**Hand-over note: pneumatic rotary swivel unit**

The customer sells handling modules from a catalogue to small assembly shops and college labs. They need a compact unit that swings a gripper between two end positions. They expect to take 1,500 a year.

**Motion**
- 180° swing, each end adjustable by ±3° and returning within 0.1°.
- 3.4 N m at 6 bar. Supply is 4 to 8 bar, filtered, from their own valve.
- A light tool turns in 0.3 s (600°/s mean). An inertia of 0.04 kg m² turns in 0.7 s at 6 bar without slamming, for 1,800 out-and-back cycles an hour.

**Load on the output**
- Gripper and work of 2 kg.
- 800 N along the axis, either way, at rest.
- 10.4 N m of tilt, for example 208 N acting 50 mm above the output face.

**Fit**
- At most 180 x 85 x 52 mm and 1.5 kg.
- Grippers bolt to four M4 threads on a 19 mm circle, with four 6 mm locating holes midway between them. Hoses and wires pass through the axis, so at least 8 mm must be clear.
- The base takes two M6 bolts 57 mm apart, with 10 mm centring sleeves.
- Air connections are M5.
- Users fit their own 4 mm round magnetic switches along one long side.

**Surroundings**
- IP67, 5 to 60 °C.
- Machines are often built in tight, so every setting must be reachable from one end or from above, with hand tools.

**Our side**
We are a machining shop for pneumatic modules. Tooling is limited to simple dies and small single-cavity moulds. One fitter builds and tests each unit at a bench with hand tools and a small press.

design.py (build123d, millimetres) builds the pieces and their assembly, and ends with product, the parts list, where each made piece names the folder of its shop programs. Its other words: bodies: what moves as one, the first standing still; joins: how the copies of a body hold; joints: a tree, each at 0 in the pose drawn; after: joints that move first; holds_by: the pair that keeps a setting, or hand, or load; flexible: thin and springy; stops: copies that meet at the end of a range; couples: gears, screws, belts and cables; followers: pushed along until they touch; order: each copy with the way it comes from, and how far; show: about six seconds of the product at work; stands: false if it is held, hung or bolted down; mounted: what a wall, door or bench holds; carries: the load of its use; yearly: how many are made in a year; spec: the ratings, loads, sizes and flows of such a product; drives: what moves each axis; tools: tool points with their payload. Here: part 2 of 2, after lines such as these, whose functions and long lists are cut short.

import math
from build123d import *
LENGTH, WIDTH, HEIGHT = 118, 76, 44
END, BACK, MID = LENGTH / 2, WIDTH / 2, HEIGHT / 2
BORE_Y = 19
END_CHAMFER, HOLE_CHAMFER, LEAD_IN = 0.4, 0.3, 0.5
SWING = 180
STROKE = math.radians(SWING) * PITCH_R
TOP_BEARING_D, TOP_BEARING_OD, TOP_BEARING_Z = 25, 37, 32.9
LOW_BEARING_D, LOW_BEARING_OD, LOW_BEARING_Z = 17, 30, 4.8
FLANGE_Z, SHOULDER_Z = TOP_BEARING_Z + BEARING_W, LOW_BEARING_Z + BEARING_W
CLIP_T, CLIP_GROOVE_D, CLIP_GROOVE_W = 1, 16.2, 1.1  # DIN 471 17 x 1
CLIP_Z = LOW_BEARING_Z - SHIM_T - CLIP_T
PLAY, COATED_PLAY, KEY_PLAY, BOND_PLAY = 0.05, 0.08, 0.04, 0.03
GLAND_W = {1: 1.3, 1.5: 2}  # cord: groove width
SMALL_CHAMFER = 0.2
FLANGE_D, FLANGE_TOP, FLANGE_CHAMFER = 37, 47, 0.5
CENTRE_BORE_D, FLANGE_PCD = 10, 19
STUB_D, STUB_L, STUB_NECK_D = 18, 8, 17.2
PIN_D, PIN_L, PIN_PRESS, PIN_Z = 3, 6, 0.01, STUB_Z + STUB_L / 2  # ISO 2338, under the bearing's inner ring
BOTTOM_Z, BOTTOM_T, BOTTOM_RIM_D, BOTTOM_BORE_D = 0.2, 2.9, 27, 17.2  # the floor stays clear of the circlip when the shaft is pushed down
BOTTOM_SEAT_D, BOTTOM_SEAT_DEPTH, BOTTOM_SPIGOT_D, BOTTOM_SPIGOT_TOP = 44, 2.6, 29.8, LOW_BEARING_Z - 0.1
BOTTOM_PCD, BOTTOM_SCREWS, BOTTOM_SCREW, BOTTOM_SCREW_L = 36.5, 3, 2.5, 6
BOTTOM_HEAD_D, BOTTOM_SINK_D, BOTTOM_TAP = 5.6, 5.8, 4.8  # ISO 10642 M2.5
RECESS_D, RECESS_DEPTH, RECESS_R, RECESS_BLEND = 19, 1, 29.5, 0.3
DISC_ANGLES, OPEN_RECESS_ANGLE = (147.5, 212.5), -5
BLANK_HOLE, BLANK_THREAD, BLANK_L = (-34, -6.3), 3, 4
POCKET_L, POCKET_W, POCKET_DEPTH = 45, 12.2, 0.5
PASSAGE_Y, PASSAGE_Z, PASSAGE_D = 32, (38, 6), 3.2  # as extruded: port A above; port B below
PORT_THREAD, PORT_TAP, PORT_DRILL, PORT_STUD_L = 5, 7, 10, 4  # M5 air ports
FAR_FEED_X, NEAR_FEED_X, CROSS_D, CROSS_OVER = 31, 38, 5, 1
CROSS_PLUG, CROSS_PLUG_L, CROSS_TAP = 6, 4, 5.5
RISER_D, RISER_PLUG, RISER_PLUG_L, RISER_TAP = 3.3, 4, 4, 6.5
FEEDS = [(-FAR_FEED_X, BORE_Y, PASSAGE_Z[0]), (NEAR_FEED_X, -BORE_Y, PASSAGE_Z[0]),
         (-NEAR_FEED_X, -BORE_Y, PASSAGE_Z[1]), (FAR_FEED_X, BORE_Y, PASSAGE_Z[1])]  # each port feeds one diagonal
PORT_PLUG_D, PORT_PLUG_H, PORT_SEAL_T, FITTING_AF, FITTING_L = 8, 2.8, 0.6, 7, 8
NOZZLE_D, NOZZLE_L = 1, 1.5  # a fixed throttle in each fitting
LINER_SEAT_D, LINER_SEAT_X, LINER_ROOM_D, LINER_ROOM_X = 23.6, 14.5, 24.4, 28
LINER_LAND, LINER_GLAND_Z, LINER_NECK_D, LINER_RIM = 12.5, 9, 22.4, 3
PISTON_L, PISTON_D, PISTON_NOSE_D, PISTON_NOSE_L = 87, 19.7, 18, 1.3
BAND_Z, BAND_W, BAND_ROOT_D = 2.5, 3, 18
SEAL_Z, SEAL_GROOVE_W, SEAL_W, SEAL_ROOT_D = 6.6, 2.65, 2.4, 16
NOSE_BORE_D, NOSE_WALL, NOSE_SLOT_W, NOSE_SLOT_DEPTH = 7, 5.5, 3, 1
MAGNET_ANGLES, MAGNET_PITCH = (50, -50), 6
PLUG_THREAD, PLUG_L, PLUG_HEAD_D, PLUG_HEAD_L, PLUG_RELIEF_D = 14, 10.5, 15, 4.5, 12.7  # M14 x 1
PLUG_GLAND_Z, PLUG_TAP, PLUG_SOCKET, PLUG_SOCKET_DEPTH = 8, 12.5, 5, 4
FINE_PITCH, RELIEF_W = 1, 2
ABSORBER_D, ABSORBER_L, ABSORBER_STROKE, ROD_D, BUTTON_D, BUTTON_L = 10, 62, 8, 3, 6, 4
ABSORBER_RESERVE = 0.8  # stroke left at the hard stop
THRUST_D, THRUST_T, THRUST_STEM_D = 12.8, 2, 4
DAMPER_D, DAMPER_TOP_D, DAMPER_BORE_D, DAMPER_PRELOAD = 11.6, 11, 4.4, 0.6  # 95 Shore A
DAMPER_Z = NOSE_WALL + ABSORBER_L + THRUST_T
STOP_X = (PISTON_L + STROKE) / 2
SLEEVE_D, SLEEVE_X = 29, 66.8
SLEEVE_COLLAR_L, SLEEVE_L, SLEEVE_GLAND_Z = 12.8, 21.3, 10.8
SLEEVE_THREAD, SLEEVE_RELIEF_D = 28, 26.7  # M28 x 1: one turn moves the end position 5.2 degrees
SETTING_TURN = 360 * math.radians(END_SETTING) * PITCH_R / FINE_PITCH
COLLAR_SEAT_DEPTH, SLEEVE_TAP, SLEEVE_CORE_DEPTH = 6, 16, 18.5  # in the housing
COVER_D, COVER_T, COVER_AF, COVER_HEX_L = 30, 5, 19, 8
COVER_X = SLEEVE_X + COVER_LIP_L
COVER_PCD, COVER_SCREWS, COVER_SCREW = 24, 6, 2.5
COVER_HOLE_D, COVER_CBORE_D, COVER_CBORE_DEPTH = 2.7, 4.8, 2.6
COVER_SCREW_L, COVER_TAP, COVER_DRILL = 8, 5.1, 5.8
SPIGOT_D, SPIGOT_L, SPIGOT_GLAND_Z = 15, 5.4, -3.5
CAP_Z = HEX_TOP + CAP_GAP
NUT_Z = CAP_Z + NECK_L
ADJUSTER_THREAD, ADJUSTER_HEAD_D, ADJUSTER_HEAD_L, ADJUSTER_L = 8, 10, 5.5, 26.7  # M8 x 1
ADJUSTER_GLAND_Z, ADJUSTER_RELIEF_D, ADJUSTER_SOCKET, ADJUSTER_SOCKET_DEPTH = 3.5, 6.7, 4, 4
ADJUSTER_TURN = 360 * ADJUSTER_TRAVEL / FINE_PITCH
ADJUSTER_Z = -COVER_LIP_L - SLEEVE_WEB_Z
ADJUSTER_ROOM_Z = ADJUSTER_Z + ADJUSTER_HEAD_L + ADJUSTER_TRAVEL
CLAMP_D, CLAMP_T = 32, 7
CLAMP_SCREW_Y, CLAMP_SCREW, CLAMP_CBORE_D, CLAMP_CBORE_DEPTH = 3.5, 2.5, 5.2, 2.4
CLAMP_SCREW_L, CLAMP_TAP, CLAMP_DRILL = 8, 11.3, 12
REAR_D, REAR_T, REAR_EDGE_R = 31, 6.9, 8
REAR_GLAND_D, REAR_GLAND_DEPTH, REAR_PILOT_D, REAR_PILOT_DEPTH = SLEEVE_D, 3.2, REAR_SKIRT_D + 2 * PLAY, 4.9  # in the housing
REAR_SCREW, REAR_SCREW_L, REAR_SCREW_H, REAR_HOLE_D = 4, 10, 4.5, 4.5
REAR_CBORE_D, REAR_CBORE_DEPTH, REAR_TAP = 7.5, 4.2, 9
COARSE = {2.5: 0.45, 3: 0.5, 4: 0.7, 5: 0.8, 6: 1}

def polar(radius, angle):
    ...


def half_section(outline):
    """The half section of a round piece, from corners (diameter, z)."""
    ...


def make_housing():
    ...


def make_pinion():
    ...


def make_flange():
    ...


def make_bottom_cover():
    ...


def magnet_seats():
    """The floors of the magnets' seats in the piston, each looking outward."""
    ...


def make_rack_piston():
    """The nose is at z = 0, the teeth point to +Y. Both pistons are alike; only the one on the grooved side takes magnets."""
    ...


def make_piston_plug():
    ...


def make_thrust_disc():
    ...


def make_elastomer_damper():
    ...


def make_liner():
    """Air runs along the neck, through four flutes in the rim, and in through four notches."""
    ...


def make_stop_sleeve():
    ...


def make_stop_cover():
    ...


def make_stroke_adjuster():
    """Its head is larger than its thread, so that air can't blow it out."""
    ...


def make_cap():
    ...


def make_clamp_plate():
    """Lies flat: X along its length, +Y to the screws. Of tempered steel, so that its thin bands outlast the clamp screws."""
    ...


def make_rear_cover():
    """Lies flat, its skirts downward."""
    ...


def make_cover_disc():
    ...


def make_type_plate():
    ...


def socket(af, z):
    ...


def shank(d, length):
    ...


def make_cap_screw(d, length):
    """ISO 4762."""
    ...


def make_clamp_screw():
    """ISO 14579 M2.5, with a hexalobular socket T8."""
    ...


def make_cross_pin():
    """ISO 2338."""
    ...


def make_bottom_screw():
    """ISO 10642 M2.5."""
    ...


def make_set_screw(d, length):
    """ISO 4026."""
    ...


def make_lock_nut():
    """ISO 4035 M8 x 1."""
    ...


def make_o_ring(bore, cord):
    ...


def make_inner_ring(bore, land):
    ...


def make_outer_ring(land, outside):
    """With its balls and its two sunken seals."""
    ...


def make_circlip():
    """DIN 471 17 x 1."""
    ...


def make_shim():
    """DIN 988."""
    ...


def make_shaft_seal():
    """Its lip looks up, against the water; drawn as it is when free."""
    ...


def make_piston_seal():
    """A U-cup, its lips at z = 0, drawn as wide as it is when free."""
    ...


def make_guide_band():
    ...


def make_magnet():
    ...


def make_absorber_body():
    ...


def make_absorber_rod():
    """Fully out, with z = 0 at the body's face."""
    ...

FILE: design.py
def make_port_plug():
    """With its captive seal ring under the head."""
    seam = [(PORT_PLUG_D, PORT_SEAL_T - 0.1), (PORT_PLUG_D - 0.3, PORT_SEAL_T), (PORT_PLUG_D, PORT_SEAL_T + 0.1)]
    body = half_section([*shank(PORT_THREAD, PORT_STUD_L), (PORT_THREAD, 0), (PORT_PLUG_D, 0), *seam, (PORT_PLUG_D, PORT_PLUG_H - 0.3),
                         (PORT_PLUG_D - 0.6, PORT_PLUG_H), (0, PORT_PLUG_H)])
    key = socket(2.5, PORT_PLUG_H)
    with BuildPart() as plug:
        revolve(body, Axis.Z)
        extrude(key, amount=-2.4, mode=Mode.SUBTRACT)
    return plug.part


def make_air_fitting():
    """M5 stud, nozzle, and M5 socket for the 6 mm hose's throttle connector, with two marking rings on its corners."""
    corners = FITTING_AF / math.cos(math.radians(30)) + 0.1
    rings = [p for z in (4, 6.2) for p in ((corners, z - 0.4), (FITTING_AF + 0.2, z), (corners, z + 0.4))]
    body = half_section([(2.5, -PORT_STUD_L), (4.2, -PORT_STUD_L), (PORT_THREAD, 0.4 - PORT_STUD_L), (PORT_THREAD, 0), (corners, 0), *rings,
                         (corners, FITTING_L - 0.3), (FITTING_AF, FITTING_L), (PORT_THREAD, FITTING_L), (PORT_THREAD, 2.5),
                         (NOZZLE_D, 2), (NOZZLE_D, 2 - NOZZLE_L), (2.5, 0)])
    flats = socket(FITTING_AF, -PORT_STUD_L)
    with BuildPart() as fitting:
        revolve(body, Axis.Z)
        extrude(flats, amount=PORT_STUD_L + FITTING_L, mode=Mode.INTERSECT)
    return fitting.part


# ================================================================ assembly

def forward(x, y, z=MID):
    """A piece's Z points to the capped end, its X up."""
    return Location((x, y, z), (0, -90, 0))


def rearward(x, y, z=MID):
    return Location((x, y, z), (0, 90, 0))


def up(z):
    return Pos(0, 0, z)


def thread(male, d, start, end):
    return {"male": male, "d": d, "pitch": FINE_PITCH, "from": list(start), "to": list(end)}


if __name__ == "__main__":
    SIDES = (BORE_Y, -BORE_Y)  # copy 1 is the far one, copy 2 the near one
    FLIP = Rot(180, 0, 0)
    pistons = [rearward(-STOP_X, BORE_Y) * Rot(0, 0, 180), rearward(STROKE - STOP_X, -BORE_Y)]
    rods_in = [ABSORBER_STROKE - ABSORBER_RESERVE, 0]
    liners = [way(x, y) for way, x in ((forward, -LINER_SEAT_X), (rearward, LINER_SEAT_X)) for y in SIDES]
    sleeves, covers = [rearward(-SLEEVE_X, y) for y in SIDES], [forward(-COVER_X, y) for y in SIDES]
    clamp = Plane((-END, 0, MID), x_dir=(0, -1, 0), z_dir=(-1, 0, 0)).location
    rear = Plane((END, 0, MID), x_dir=(0, 1, 0), z_dir=(1, 0, 0)).location
    both_ends = (Pos(), up(PISTON_L) * FLIP)

    piston, plug, thrust, damper = make_rack_piston(), make_piston_plug(), make_thrust_disc(), make_elastomer_damper()
    liner, sleeve, cover, adjuster, cap, disc = make_liner(), make_stop_sleeve(), make_stop_cover(), make_stroke_adjuster(), make_cap(), make_cover_disc()
    absorber, rod, seal, band, magnet = make_absorber_body(), make_absorber_rod(), make_piston_seal(), make_guide_band(), make_magnet()
    nut, port_plug, fitting = make_lock_nut(), make_port_plug(), make_air_fitting()
    cover_screw, clamp_screw = make_cap_screw(COVER_SCREW, COVER_SCREW_L), make_clamp_screw()
    cross_pin, rear_screw = make_cross_pin(), make_cap_screw(REAR_SCREW, REAR_SCREW_L)
    cross_plug, riser_plug = make_set_screw(CROSS_PLUG, CROSS_PLUG_L), make_set_screw(RISER_PLUG, RISER_PLUG_L)
    liner_ring, large_ring, small_ring = make_o_ring(22, 1), make_o_ring(26.5, 1.5), make_o_ring(12.5, 1.5)
    adjuster_ring, bottom_screw = make_o_ring(7.5, 1.5), make_bottom_screw()

    assembly = Compound(children=[
        make_housing(),  # Housing-1
        make_pinion(),  # Pinion-1
        up(FLANGE_Z) * make_flange(),  # Flange-1
        *[way(x * (STUB_D - PIN_L) / 2, 0, PIN_Z) * cross_pin for way, x in ((rearward, 1), (forward, -1))],  # Cross pin
        up(FLANGE_Z) * make_shaft_seal(),  # Shaft seal-1
        up(TOP_BEARING_Z) * make_inner_ring(TOP_BEARING_D, 28.8),  # Upper bearing inner ring-1
        up(TOP_BEARING_Z) * make_outer_ring(28.8, TOP_BEARING_OD),  # Upper bearing outer ring-1
        up(LOW_BEARING_Z) * make_inner_ring(LOW_BEARING_D, 21.2),  # Lower bearing inner ring-1
        up(LOW_BEARING_Z) * make_outer_ring(21.2, LOW_BEARING_OD),  # Lower bearing outer ring-1
        up(CLIP_Z + CLIP_T) * make_shim(),  # Shim-1
        up(CLIP_Z) * make_circlip(),  # Circlip-1
        make_bottom_cover(),  # Bottom cover-1
        up(BOTTOM_Z + BOTTOM_T / 2) * make_o_ring(LOW_BEARING_D, 1.5),  # Pinion O-ring-1
        up(BOTTOM_SEAT_DEPTH + GLAND_W[1] / 2) * make_o_ring(29.5, 1),  # Bottom O-ring-1
        *[up(BOTTOM_Z + (BOTTOM_SINK_D - BOTTOM_HEAD_D) / 2) * at * FLIP * bottom_screw for at in PolarLocations(BOTTOM_PCD / 2, BOTTOM_SCREWS, 90)],  # Bottom screw
        *[at * piston for at in pistons],  # Rack piston
        *[at * up(NOSE_WALL) * absorber for at in pistons],  # Absorber body
        *[at * up(NOSE_WALL + pushed) * rod for at, pushed in zip(pistons, rods_in)],  # Absorber rod
        *[at * up(DAMPER_Z - THRUST_T) * thrust for at in pistons],  # Thrust disc
        *[at * up(DAMPER_Z - DAMPER_PRELOAD / 2) * damper for at in pistons],  # Elastomer damper
        *[at * up(PISTON_L - PLUG_L) * plug for at in pistons],  # Piston plug
        *[at * up(PISTON_L - PLUG_L + PLUG_GLAND_Z) * small_ring for at in pistons],  # Plug O-ring
        *[at * end * up(SEAL_Z + SEAL_GROOVE_W - SEAL_W) * seal for at in pistons for end in both_ends],  # Piston seal
        *[at * end * up(BAND_Z + PLAY) * band for at in pistons for end in both_ends],  # Guide band
        *[pistons[1] * seat * magnet for seat in magnet_seats()],  # Magnet
        *[at * liner for at in liners],  # Liner
        *[at * up(LINER_GLAND_Z) * liner_ring for at in liners],  # Liner O-ring
        *[at * sleeve for at in sleeves],  # Stop sleeve
        *[at * up(SLEEVE_GLAND_Z) * large_ring for at in sleeves],  # Sleeve O-ring
        *[at * cover for at in covers],  # Stop cover
        *[at * up(SPIGOT_GLAND_Z) * small_ring for at in covers],  # Cover O-ring
        *[at * up(COVER_T - COVER_CBORE_DEPTH) * hole * cover_screw for at in covers for hole in PolarLocations(COVER_PCD / 2, COVER_SCREWS, 30)],  # Cover screw
        *[at * up(ADJUSTER_Z) * adjuster for at in covers],  # Stroke adjuster
        *[at * up(ADJUSTER_Z + ADJUSTER_GLAND_Z) * adjuster_ring for at in covers],  # Adjuster O-ring
        *[at * up(NUT_Z) * nut for at in covers],  # Lock nut
        *[at * up(CAP_Z) * cap for at in covers],  # Cap
        clamp * make_clamp_plate(),  # Clamp plate-1
        *[Pos(-END - CLAMP_T / 2, y, MID + CLAMP_D / 2 - CLAMP_CBORE_DEPTH) * clamp_screw for y in (CLAMP_SCREW_Y, -CLAMP_SCREW_Y)],  # Clamp screw
        rear * make_rear_cover(),  # Rear cover-1
        *[rearward(END - REAR_GLAND_DEPTH / 2, y) * large_ring for y in SIDES],  # Rear O-ring
        *[rearward(END + REAR_T - REAR_CBORE_DEPTH, 0, MID + way * REAR_SCREW_H) * rear_screw for way in (1, -1)],  # Rear screw
        *[forward(-END, PASSAGE_Y, z) * port_plug for z in PASSAGE_Z],  # Port plug
        *[rearward(END, PASSAGE_Y, z) * fitting for z in PASSAGE_Z],  # Air fitting
        *[Location((x, BACK, z), (-90, 0, 0)) * cross_plug for x, y, z in FEEDS],  # Cross plug
        *[Pos(x, y, SMALL_CHAMFER) * FLIP * riser_plug for x, y, z in FEEDS],  # Riser plug
        Pos(*BLANK_HOLE, HEIGHT - HOLE_CHAMFER) * make_set_screw(BLANK_THREAD, BLANK_L),  # Blanking screw-1
        *[Pos(*polar(RECESS_R, a), HEIGHT - RECESS_DEPTH) * disc for a in DISC_ANGLES],  # Cover disc
        Location((0, POCKET_DEPTH - BACK, MID), (90, 0, 0)) * make_type_plate(),  # Type plate-1
    ])


def copies(name, *numbers):
    return [f"{name}-{n}" for n in numbers]


def piston_copies(n):
    return [*[f"{name}-{n}" for name in ("Rack piston", "Absorber body", "Thrust disc", "Elastomer damper", "Piston plug", "Plug O-ring")],
            *copies("Piston seal", 2 * n - 1, 2 * n), *copies("Guide band", 2 * n - 1, 2 * n)]


def stop_copies(n):
    return [*[f"{name}-{n}" for name in ("Stop sleeve", "Sleeve O-ring", "Stop cover", "Cover O-ring", "Lock nut", "Cap")],
            *copies("Cover screw", *range(6 * n - 5, 6 * n + 1))]


def put(names, way, travel):
    return {"put": names, "from": way, "travel": travel}


FRONT, REAR, ABOVE, BELOW = [-1, 0, 0], [1, 0, 0], [0, 0, 1], [0, 0, -1]


def piston_steps(n, *more):
    return {"group": f"piston {n}", "steps": [
        {"put": [f"Rack piston-{n}"]},
        put([f"Absorber body-{n}", f"Absorber rod-{n}"], REAR, 100),
        put([f"Thrust disc-{n}"], REAR, 30),
        put([f"Elastomer damper-{n}"], REAR, 30),
        {"group": f"plug {n}", "steps": [{"put": [f"Piston plug-{n}"]}, put([f"Plug O-ring-{n}"], REAR, 6)]},
        put([f"@plug {n}"], REAR, 15),
        put([f"Piston seal-{2 * n - 1}"], FRONT, 14), put([f"Piston seal-{2 * n}"], REAR, 14),
        put([f"Guide band-{2 * n - 1}"], FRONT, 10), put([f"Guide band-{2 * n}"], REAR, 10), *more]}


def ringed(group, piece, ring, way, travel):
    """A piece takes its O-ring on the bench."""
    return {"group": group, "steps": [{"put": [piece]}, put([ring], way, travel)]}


def cover_steps(n):
    return [
        {"group": f"stop cover {n}", "steps": [
            {"put": [f"Stop cover-{n}"]}, put([f"Cover O-ring-{n}"], REAR, 6),
            ringed(f"adjuster {n}", f"Stroke adjuster-{n}", f"Adjuster O-ring-{n}", REAR, 6), put([f"@adjuster {n}"], REAR, 30),
            put([f"Lock nut-{n}"], FRONT, 10)]},
        put([f"@stop cover {n}"], FRONT, 15), put(copies("Cover screw", *range(6 * n - 5, 6 * n + 1)), FRONT, 22)]


def o_ring(size):
    return {"bought": f"ORING {size}", "material": "rubber NBR", "finish": "black rubber"}


BLACK_ANODISED = "#1b1b1d anodised aluminium"
# A point in the chamber that each of the four feeds fills
CHAMBERS = [[NOSE_SLOT_DEPTH / 2 - STOP_X, BORE_Y, MID + 6], [END + 2, -BORE_Y, MID], [-NEAR_FEED_X, -BORE_Y, MID + 6], [NEAR_FEED_X, BORE_Y, MID]]
# A swing ends with up to 1.6 J in the load, and the air adds 3.6 J over the damping stroke at 8 bar.
# On the 11 mm pitch radius the absorber is struck slowly and by a large effective mass, so it is ordered with orifices for that.
ABSORBER = ("miniature hydraulic shock absorber 10 x 62, stroke 8, 10 J a stroke, 16 kJ an hour, low-speed type for 0.05 to 0.5 m/s, "
            "effective mass to 1000 kg, driving force to 550 N, for use in compressed air")
MAGNETS = copies("Magnet", 1, 2, 3, 4)

# Supply: air at 4 to 8 bar through a soft-start valve from an outside 5/2 valve, with a meter-out throttle in each hose to set the swing time.
# The fittings' nozzles alone hold a first stroke against an empty chamber to about 10 J at 6 bar, and let a light load swing in 0.3 s.
# Port A (upper fitting) drives the swing out, port B (lower) back. There are no electrics; the user slides magnetic switches into the grooves.
# Cross and riser plugs are set in thread sealant. The piston plugs and all screws but the two clamp screws take medium threadlocker.
# Liners, seals, guide bands, journals and teeth are greased with lithium soap grease that suits NBR.
product = {
    "name": "Pneumatic rotary swivel unit, size 20, 180 degrees",
    "yearly": 1500,
    "pieces": {
        "Housing": {"folder": "housing", "material": "aluminium 6063-T6", "finish": "#918567 anodised aluminium",
                    "threads": [thread(False, SLEEVE_THREAD, (COLLAR_SEAT_DEPTH - END, y, MID), (SLEEVE_TAP - END, y, MID)) for y in (BORE_Y, -BORE_Y)]},
        "Pinion": {"folder": "pinion", "material": "case-hardening steel 16MnCr5", "finish": "blackened steel"},
        "Flange": {"folder": "flange", "material": "stainless steel 303", "finish": "stainless steel"},
        "Bottom cover": {"folder": "bottom_cover", "material": "aluminium 6061-T6", "finish": BLACK_ANODISED},
        "Rack piston": {"folder": "rack_piston", "material": "alloy steel 42CrMo4", "finish": "steel",
                        "threads": [thread(False, PLUG_THREAD, (0, 0, PISTON_L - PLUG_HEAD_L), (0, 0, PISTON_L - PLUG_TAP))]},
        "Piston plug": {"folder": "piston_plug", "material": "aluminium 7075-T6", "finish": "aluminium",
                        "threads": [thread(True, PLUG_THREAD, (0, 0, PLUG_L - PLUG_HEAD_L - RELIEF_W), (0, 0, 0))]},
        "Thrust disc": {"folder": "thrust_disc", "material": "stainless steel 303", "finish": "stainless steel"},
        "Elastomer damper": {"folder": "elastomer_damper", "material": "TPU", "finish": "black rubber"},
        "Liner": {"folder": "liner", "material": "aluminium 6061-T6", "finish": "aluminium"},
        "Stop sleeve": {"folder": "stop_sleeve", "material": "alloy steel 42CrMo4", "finish": "blackened steel",
                        "threads": [thread(True, SLEEVE_THREAD, (0, 0, SLEEVE_COLLAR_L + RELIEF_W), (0, 0, SLEEVE_L))]},
        "Stop cover": {"folder": "stop_cover", "material": "aluminium 6061-T6", "finish": BLACK_ANODISED,
                       "threads": [thread(False, ADJUSTER_THREAD, (0, 0, ADJUSTER_ROOM_Z), (0, 0, NUT_Z))]},
        "Stroke adjuster": {"folder": "stroke_adjuster", "material": "stainless steel 303", "finish": "stainless steel",
                            "threads": [thread(True, ADJUSTER_THREAD, (0, 0, ADJUSTER_HEAD_L + RELIEF_W), (0, 0, ADJUSTER_L))]},
        "Cap": {"folder": "cap", "material": "LDPE", "finish": "#232325 plastic"},
        "Clamp plate": {"folder": "clamp_plate", "material": "alloy steel 42CrMo4", "finish": "blackened steel"},
        "Rear cover": {"folder": "rear_cover", "material": "aluminium 7075-T6", "finish": BLACK_ANODISED},
        "Cover disc": {"folder": "cover_disc", "material": "PC", "finish": "#5a8cc8 plastic"},
        "Type plate": {"folder": "type_plate", "material": "PC", "finish": "#0c3562 plastic"},
        "Upper bearing inner ring": {"bought": "BEARING 6805"},
        "Upper bearing outer ring": {"bought": "BEARING 6805"},
        "Lower bearing inner ring": {"bought": "BEARING 6903"},
        "Lower bearing outer ring": {"bought": "BEARING 6903"},
        "Shim": {"bought": "shim ring DIN 988 17 x 24 x 0.3", "material": "spring steel", "finish": "steel", "grams": 0.5},
        "Cross pin": {"bought": "ISO2338 3x6"},
        "Shaft seal": {"bought": "rotary shaft seal NBR 30 x 37 x 4, single lip, without spring", "material": "rubber NBR", "finish": "black rubber", "grams": 2.5},
        "Circlip": {"bought": "circlip DIN 471 17 x 1", "material": "spring steel", "finish": "blackened steel", "grams": 0.8, "flexible": True},
        "Absorber body": {"bought": ABSORBER, "material": "steel", "finish": "blackened steel", "grams": 26},
        "Absorber rod": {"bought": ABSORBER, "material": "stainless steel", "finish": "chrome", "grams": 3},
        "Piston seal": {"bought": "pneumatic U-cup piston seal NBR 20 x 16 x 2.4", "material": "rubber NBR", "finish": "black rubber", "grams": 0.3},
        "Guide band": {"bought": "slit guide band, carbon-filled PTFE, 20 x 18 x 2.9", "material": "PTFE", "finish": "dark grey plastic", "grams": 0.4, "flexible": True},
        "Magnet": {"bought": "MAGNET 5x2"},
        "Pinion O-ring": o_ring("17x1.5"), "Plug O-ring": o_ring("12.5x1.5"), "Liner O-ring": o_ring("22x1"),
        "Sleeve O-ring": o_ring("26.5x1.5"), "Cover O-ring": o_ring("12.5x1.5"), "Adjuster O-ring": o_ring("7.5x1.5"), "Rear O-ring": o_ring("26.5x1.5"),
        "Bottom O-ring": o_ring("29.5x1"),
        "Bottom screw": {"bought": "ISO10642 M2.5x6", "finish": "stainless steel"},
        "Cover screw": {"bought": "ISO4762 M2.5x8", "finish": "stainless steel"},
        "Clamp screw": {"bought": "hexalobular socket cap screw ISO 14579 M2.5x8", "material": "stainless steel", "finish": "stainless steel", "grams": 0.6,
                        "threads": [{"male": True, "d": CLAMP_SCREW, "pitch": COARSE[CLAMP_SCREW], "from": [0, 0, 0], "to": [0, 0, -CLAMP_SCREW_L]}]},
        "Rear screw": {"bought": "ISO4762 M4x10", "finish": "stainless steel"},
        "Cross plug": {"bought": "ISO4026 M6x4", "finish": "stainless steel"},
        "Riser plug": {"bought": "ISO4026 M4x4", "finish": "stainless steel"},
        "Blanking screw": {"bought": "ISO4026 M3x4", "finish": "stainless steel"},
        "Lock nut": {"bought": "ISO4035 M8x1"},
        "Port plug": {"bought": "screw plug M5 with captive seal ring", "material": "stainless steel", "finish": "stainless steel", "grams": 1.5,
                      "threads": [{"male": True, "d": PORT_THREAD, "pitch": COARSE[PORT_THREAD], "from": [0, 0, 0], "to": [0, 0, -PORT_STUD_L]}]},
        "Air fitting": {"bought": "air fitting M5 with 1 mm nozzle and captive seal ring", "material": "brass", "finish": "chrome", "grams": 2.2,
                        "threads": [{"male": True, "d": PORT_THREAD, "pitch": COARSE[PORT_THREAD], "from": [0, 0, 0], "to": [0, 0, -PORT_STUD_L]},
                                    {"male": False, "d": PORT_THREAD, "pitch": COARSE[PORT_THREAD], "from": [0, 0, FITTING_L], "to": [0, 0, 2.5]}]},
    },
    "bodies": {
        "housing": ["Housing-1"],
        "output": ["Pinion-1", "Flange-1", *copies("Cross pin", 1, 2), "Upper bearing inner ring-1", "Lower bearing inner ring-1", "Shim-1", "Circlip-1"],
        "far piston": piston_copies(1), "near piston": piston_copies(2) + MAGNETS,
        "far rod": ["Absorber rod-1"], "near rod": ["Absorber rod-2"],
        "far stop": stop_copies(1), "near stop": stop_copies(2),
        "far adjuster": ["Stroke adjuster-1", "Adjuster O-ring-1"], "near adjuster": ["Stroke adjuster-2", "Adjuster O-ring-2"],
    },
    "joins": [
        ["Upper bearing outer ring-1", "Housing-1", "press"], ["Lower bearing outer ring-1", "Housing-1", "press"],
        ["Shaft seal-1", "Housing-1", "press"], ["Circlip-1", "Pinion-1", "snap"], ["Type plate-1", "Housing-1", "glue"],
        ["Flange-1", "Pinion-1", "glue"],
        *[[magnet, "Rack piston-2", "glue"] for magnet in MAGNETS],
        *[join for n in (1, 2) for join in ([f"Cross pin-{n}", "Flange-1", "press"], [f"Cross pin-{n}", "Pinion-1", "press"],
                                            [f"Cap-{n}", f"Stop cover-{n}", "snap"], [f"Cover disc-{n}", "Housing-1", "glue"])],
    ],
    "joints": [
        {"name": "swivel", "type": "hinge", "on": "housing", "moves": "output", "at": [0, 0, FLANGE_TOP], "axis": [0, 0, -1], "range": [0, SWING]},
        {"name": "far stroke", "type": "slide", "on": "housing", "moves": "far piston", "at": [0, BORE_Y, MID], "axis": REAR, "range": [0, STROKE]},
        {"name": "near stroke", "type": "slide", "on": "housing", "moves": "near piston", "at": [0, -BORE_Y, MID], "axis": FRONT, "range": [0, STROKE]},
        {"name": "far absorber", "type": "slide", "on": "far piston", "moves": "far rod", "at": [NOSE_WALL - STOP_X, BORE_Y, MID], "axis": REAR,
         "range": [ABSORBER_RESERVE - ABSORBER_STROKE, ABSORBER_RESERVE]},
        {"name": "near absorber", "type": "slide", "on": "near piston", "moves": "near rod", "at": [NOSE_WALL + STROKE - STOP_X, -BORE_Y, MID], "axis": REAR,
         "range": [0, ABSORBER_STROKE]},
        *[{"name": f"{side} end setting", "type": "screw", "on": "housing", "moves": f"{side} stop", "at": [-END, y, MID], "axis": REAR, "pitch": FINE_PITCH,
           "range": [-SETTING_TURN, SETTING_TURN], "after": {"swivel": SWING / 2}, "holds_by": ["Clamp plate-1", f"Stop sleeve-{n}"]}
          for n, side, y in ((1, "far", BORE_Y), (2, "near", -BORE_Y))],
        *[{"name": f"{side} damping setting", "type": "screw", "on": f"{side} stop", "moves": f"{side} adjuster", "at": [-SLEEVE_X, y, MID], "axis": FRONT,
           "pitch": FINE_PITCH, "range": [0, ADJUSTER_TURN], "holds_by": [f"Lock nut-{n}", f"Stroke adjuster-{n}"]}
          for n, side, y in ((1, "far", BORE_Y), (2, "near", -BORE_Y))],
    ],
    "couples": [{"follows": f"{side} stroke", "drive": "swivel", "ratio": STROKE / SWING, "between": [f"Rack piston-{n}", "Pinion-1"]}
                for n, side in ((1, "far"), (2, "near"))],
    "followers": [{"joint": f"{side} absorber", "between": [f"Absorber rod-{n}", f"Stroke adjuster-{n}"], "toward": -1} for n, side in ((1, "far"), (2, "near"))],
    "stops": [{"joint": "swivel", "at": 0, "between": ["Rack piston-1", "Stop sleeve-1"]},
              {"joint": "swivel", "at": SWING, "between": ["Rack piston-2", "Stop sleeve-2"]},
              *[{"joint": f"{side} damping setting", "at": at, "between": [f"Stroke adjuster-{n}", f"{piece}-{n}"]}
                for n, side in ((1, "far"), (2, "near")) for at, piece in ((0, "Stop sleeve"), (ADJUSTER_TURN, "Stop cover"))]],
    # Two 20 mm pistons on an 11 mm pitch radius: 4.15 N m at 6 bar and 5.5 N m at 8 bar, less 18% friction
    "drives": [{"joint": "swivel", "by": ["Liner-1", "Rack piston-1"], "rated": 3.4, "peak": 4.5, "speed": 600, "brake": False}],
    "tools": [{"on": "Flange-1", "at": [0, 0, FLANGE_TOP], "payload_kg": 2}],
    "order": [
        {"put": ["Housing-1"]},
        put(copies("Cross plug", 1, 2, 3, 4), [0, 1, 0], 8), put(copies("Riser plug", 1, 2, 3, 4), BELOW, 8),
        put(copies("Port plug", 1, 2), FRONT, 8), put(["Blanking screw-1"], ABOVE, 8),
        # Each bearing is pressed in by its outer ring
        put(["Upper bearing outer ring-1", "Upper bearing inner ring-1"], ABOVE, 15), put(["Shaft seal-1"], ABOVE, 8),
        put(["Lower bearing outer ring-1", "Lower bearing inner ring-1"], BELOW, 15),
        piston_steps(1), put(["@piston 1"], FRONT, 100),
        piston_steps(2, *[put(pair, [0, *polar(1, 180 + angle)], 8) for pair, angle in zip((MAGNETS[:2], MAGNETS[2:]), MAGNET_ANGLES)]), put(["@piston 2"], REAR, 100),
        *[step for n, way in ((1, FRONT), (2, FRONT), (3, REAR), (4, REAR))
          for step in (ringed(f"liner {n}", f"Liner-{n}", f"Liner O-ring-{n}", [-way[0], 0, 0], 20), put([f"@liner {n}"], way, 50))],
        {"group": "rear cover", "steps": [{"put": ["Rear cover-1"]}, put(copies("Rear O-ring", 1, 2), FRONT, 6)]},
        put(["@rear cover"], REAR, 10), put(copies("Rear screw", 1, 2), REAR, 16),
        # The sleeves go in before the clamp plate, so their O-rings never meet its slit; a pin wrench turns them by their screw holes
        *[step for n in (1, 2) for step in (ringed(f"sleeve {n}", f"Stop sleeve-{n}", f"Sleeve O-ring-{n}", REAR, 14), put([f"@sleeve {n}"], FRONT, 30))],
        {"group": "shaft", "steps": [{"put": ["Flange-1"]}, put(["Pinion-1"], BELOW, 12), put(["Cross pin-1"], REAR, 10), put(["Cross pin-2"], FRONT, 10)]},
        # Timing: the near piston is pushed against the rear cover, and the far one against its sleeve, backed out 1.2 turns. The shaft slides in by hand,
        # its plain holes 6 degrees short of X and Y; with the sleeve turned home they stand on X and Y, and one tooth off would show as 16 degrees
        put(["@shaft"], ABOVE, 50), put(["Shim-1"], BELOW, 8), put(["Circlip-1"], BELOW, 8),
        {"group": "bottom cover", "steps": [{"put": ["Bottom cover-1"]}, put(["Pinion O-ring-1", "Bottom O-ring-1"], ABOVE, 6)]},
        put(["@bottom cover"], BELOW, 8), put(copies("Bottom screw", 1, 2, 3), BELOW, 10),
        put(["Clamp plate-1"], FRONT, 12), *cover_steps(1), *cover_steps(2), put(copies("Clamp screw", 1, 2), ABOVE, 24),
        put(copies("Air fitting", 1, 2), REAR, 12), put(copies("Cap", 1, 2), FRONT, 14),
        put(copies("Cover disc", 1, 2), ABOVE, 8), put(["Type plate-1"], [0, -1, 0], 5),
    ],
    "show": [{"move": {"swivel": angle}, "seconds": seconds} for seconds in (2, 1) for angle in (SWING, 0)],
    "stands": False, "mounted": ["Housing-1"],
    "carries": [{"on": ["Flange-1"], "newtons": 800}],
    "spec": {"size": [158.9, WIDTH, FLANGE_TOP], "grams": 1360, "ip": 67,
             "loads": [{"joint": "swivel", "newton_metres": 3.4}, {"in": "Liner-1", "bar": 8},
                       {"on": "Flange-1", "newtons": 208, "way": REAR, "at": [0, 0, FLANGE_TOP + 50]}],  # the rated 10.4 N m of tilt
             "mates": [["Flange-1", f"PCD {FLANGE_PCD}"], ["Air fitting-1", "M5"]],
             # Each way starts in a fitting's stud, behind its nozzle
             "flows": [{"of": "air", "bar": 6, "in": [END - 1, PASSAGE_Y, z], "out": out, "bore": 1.5}
                       for (x, y, z), out in zip(FEEDS, CHAMBERS)]},
}
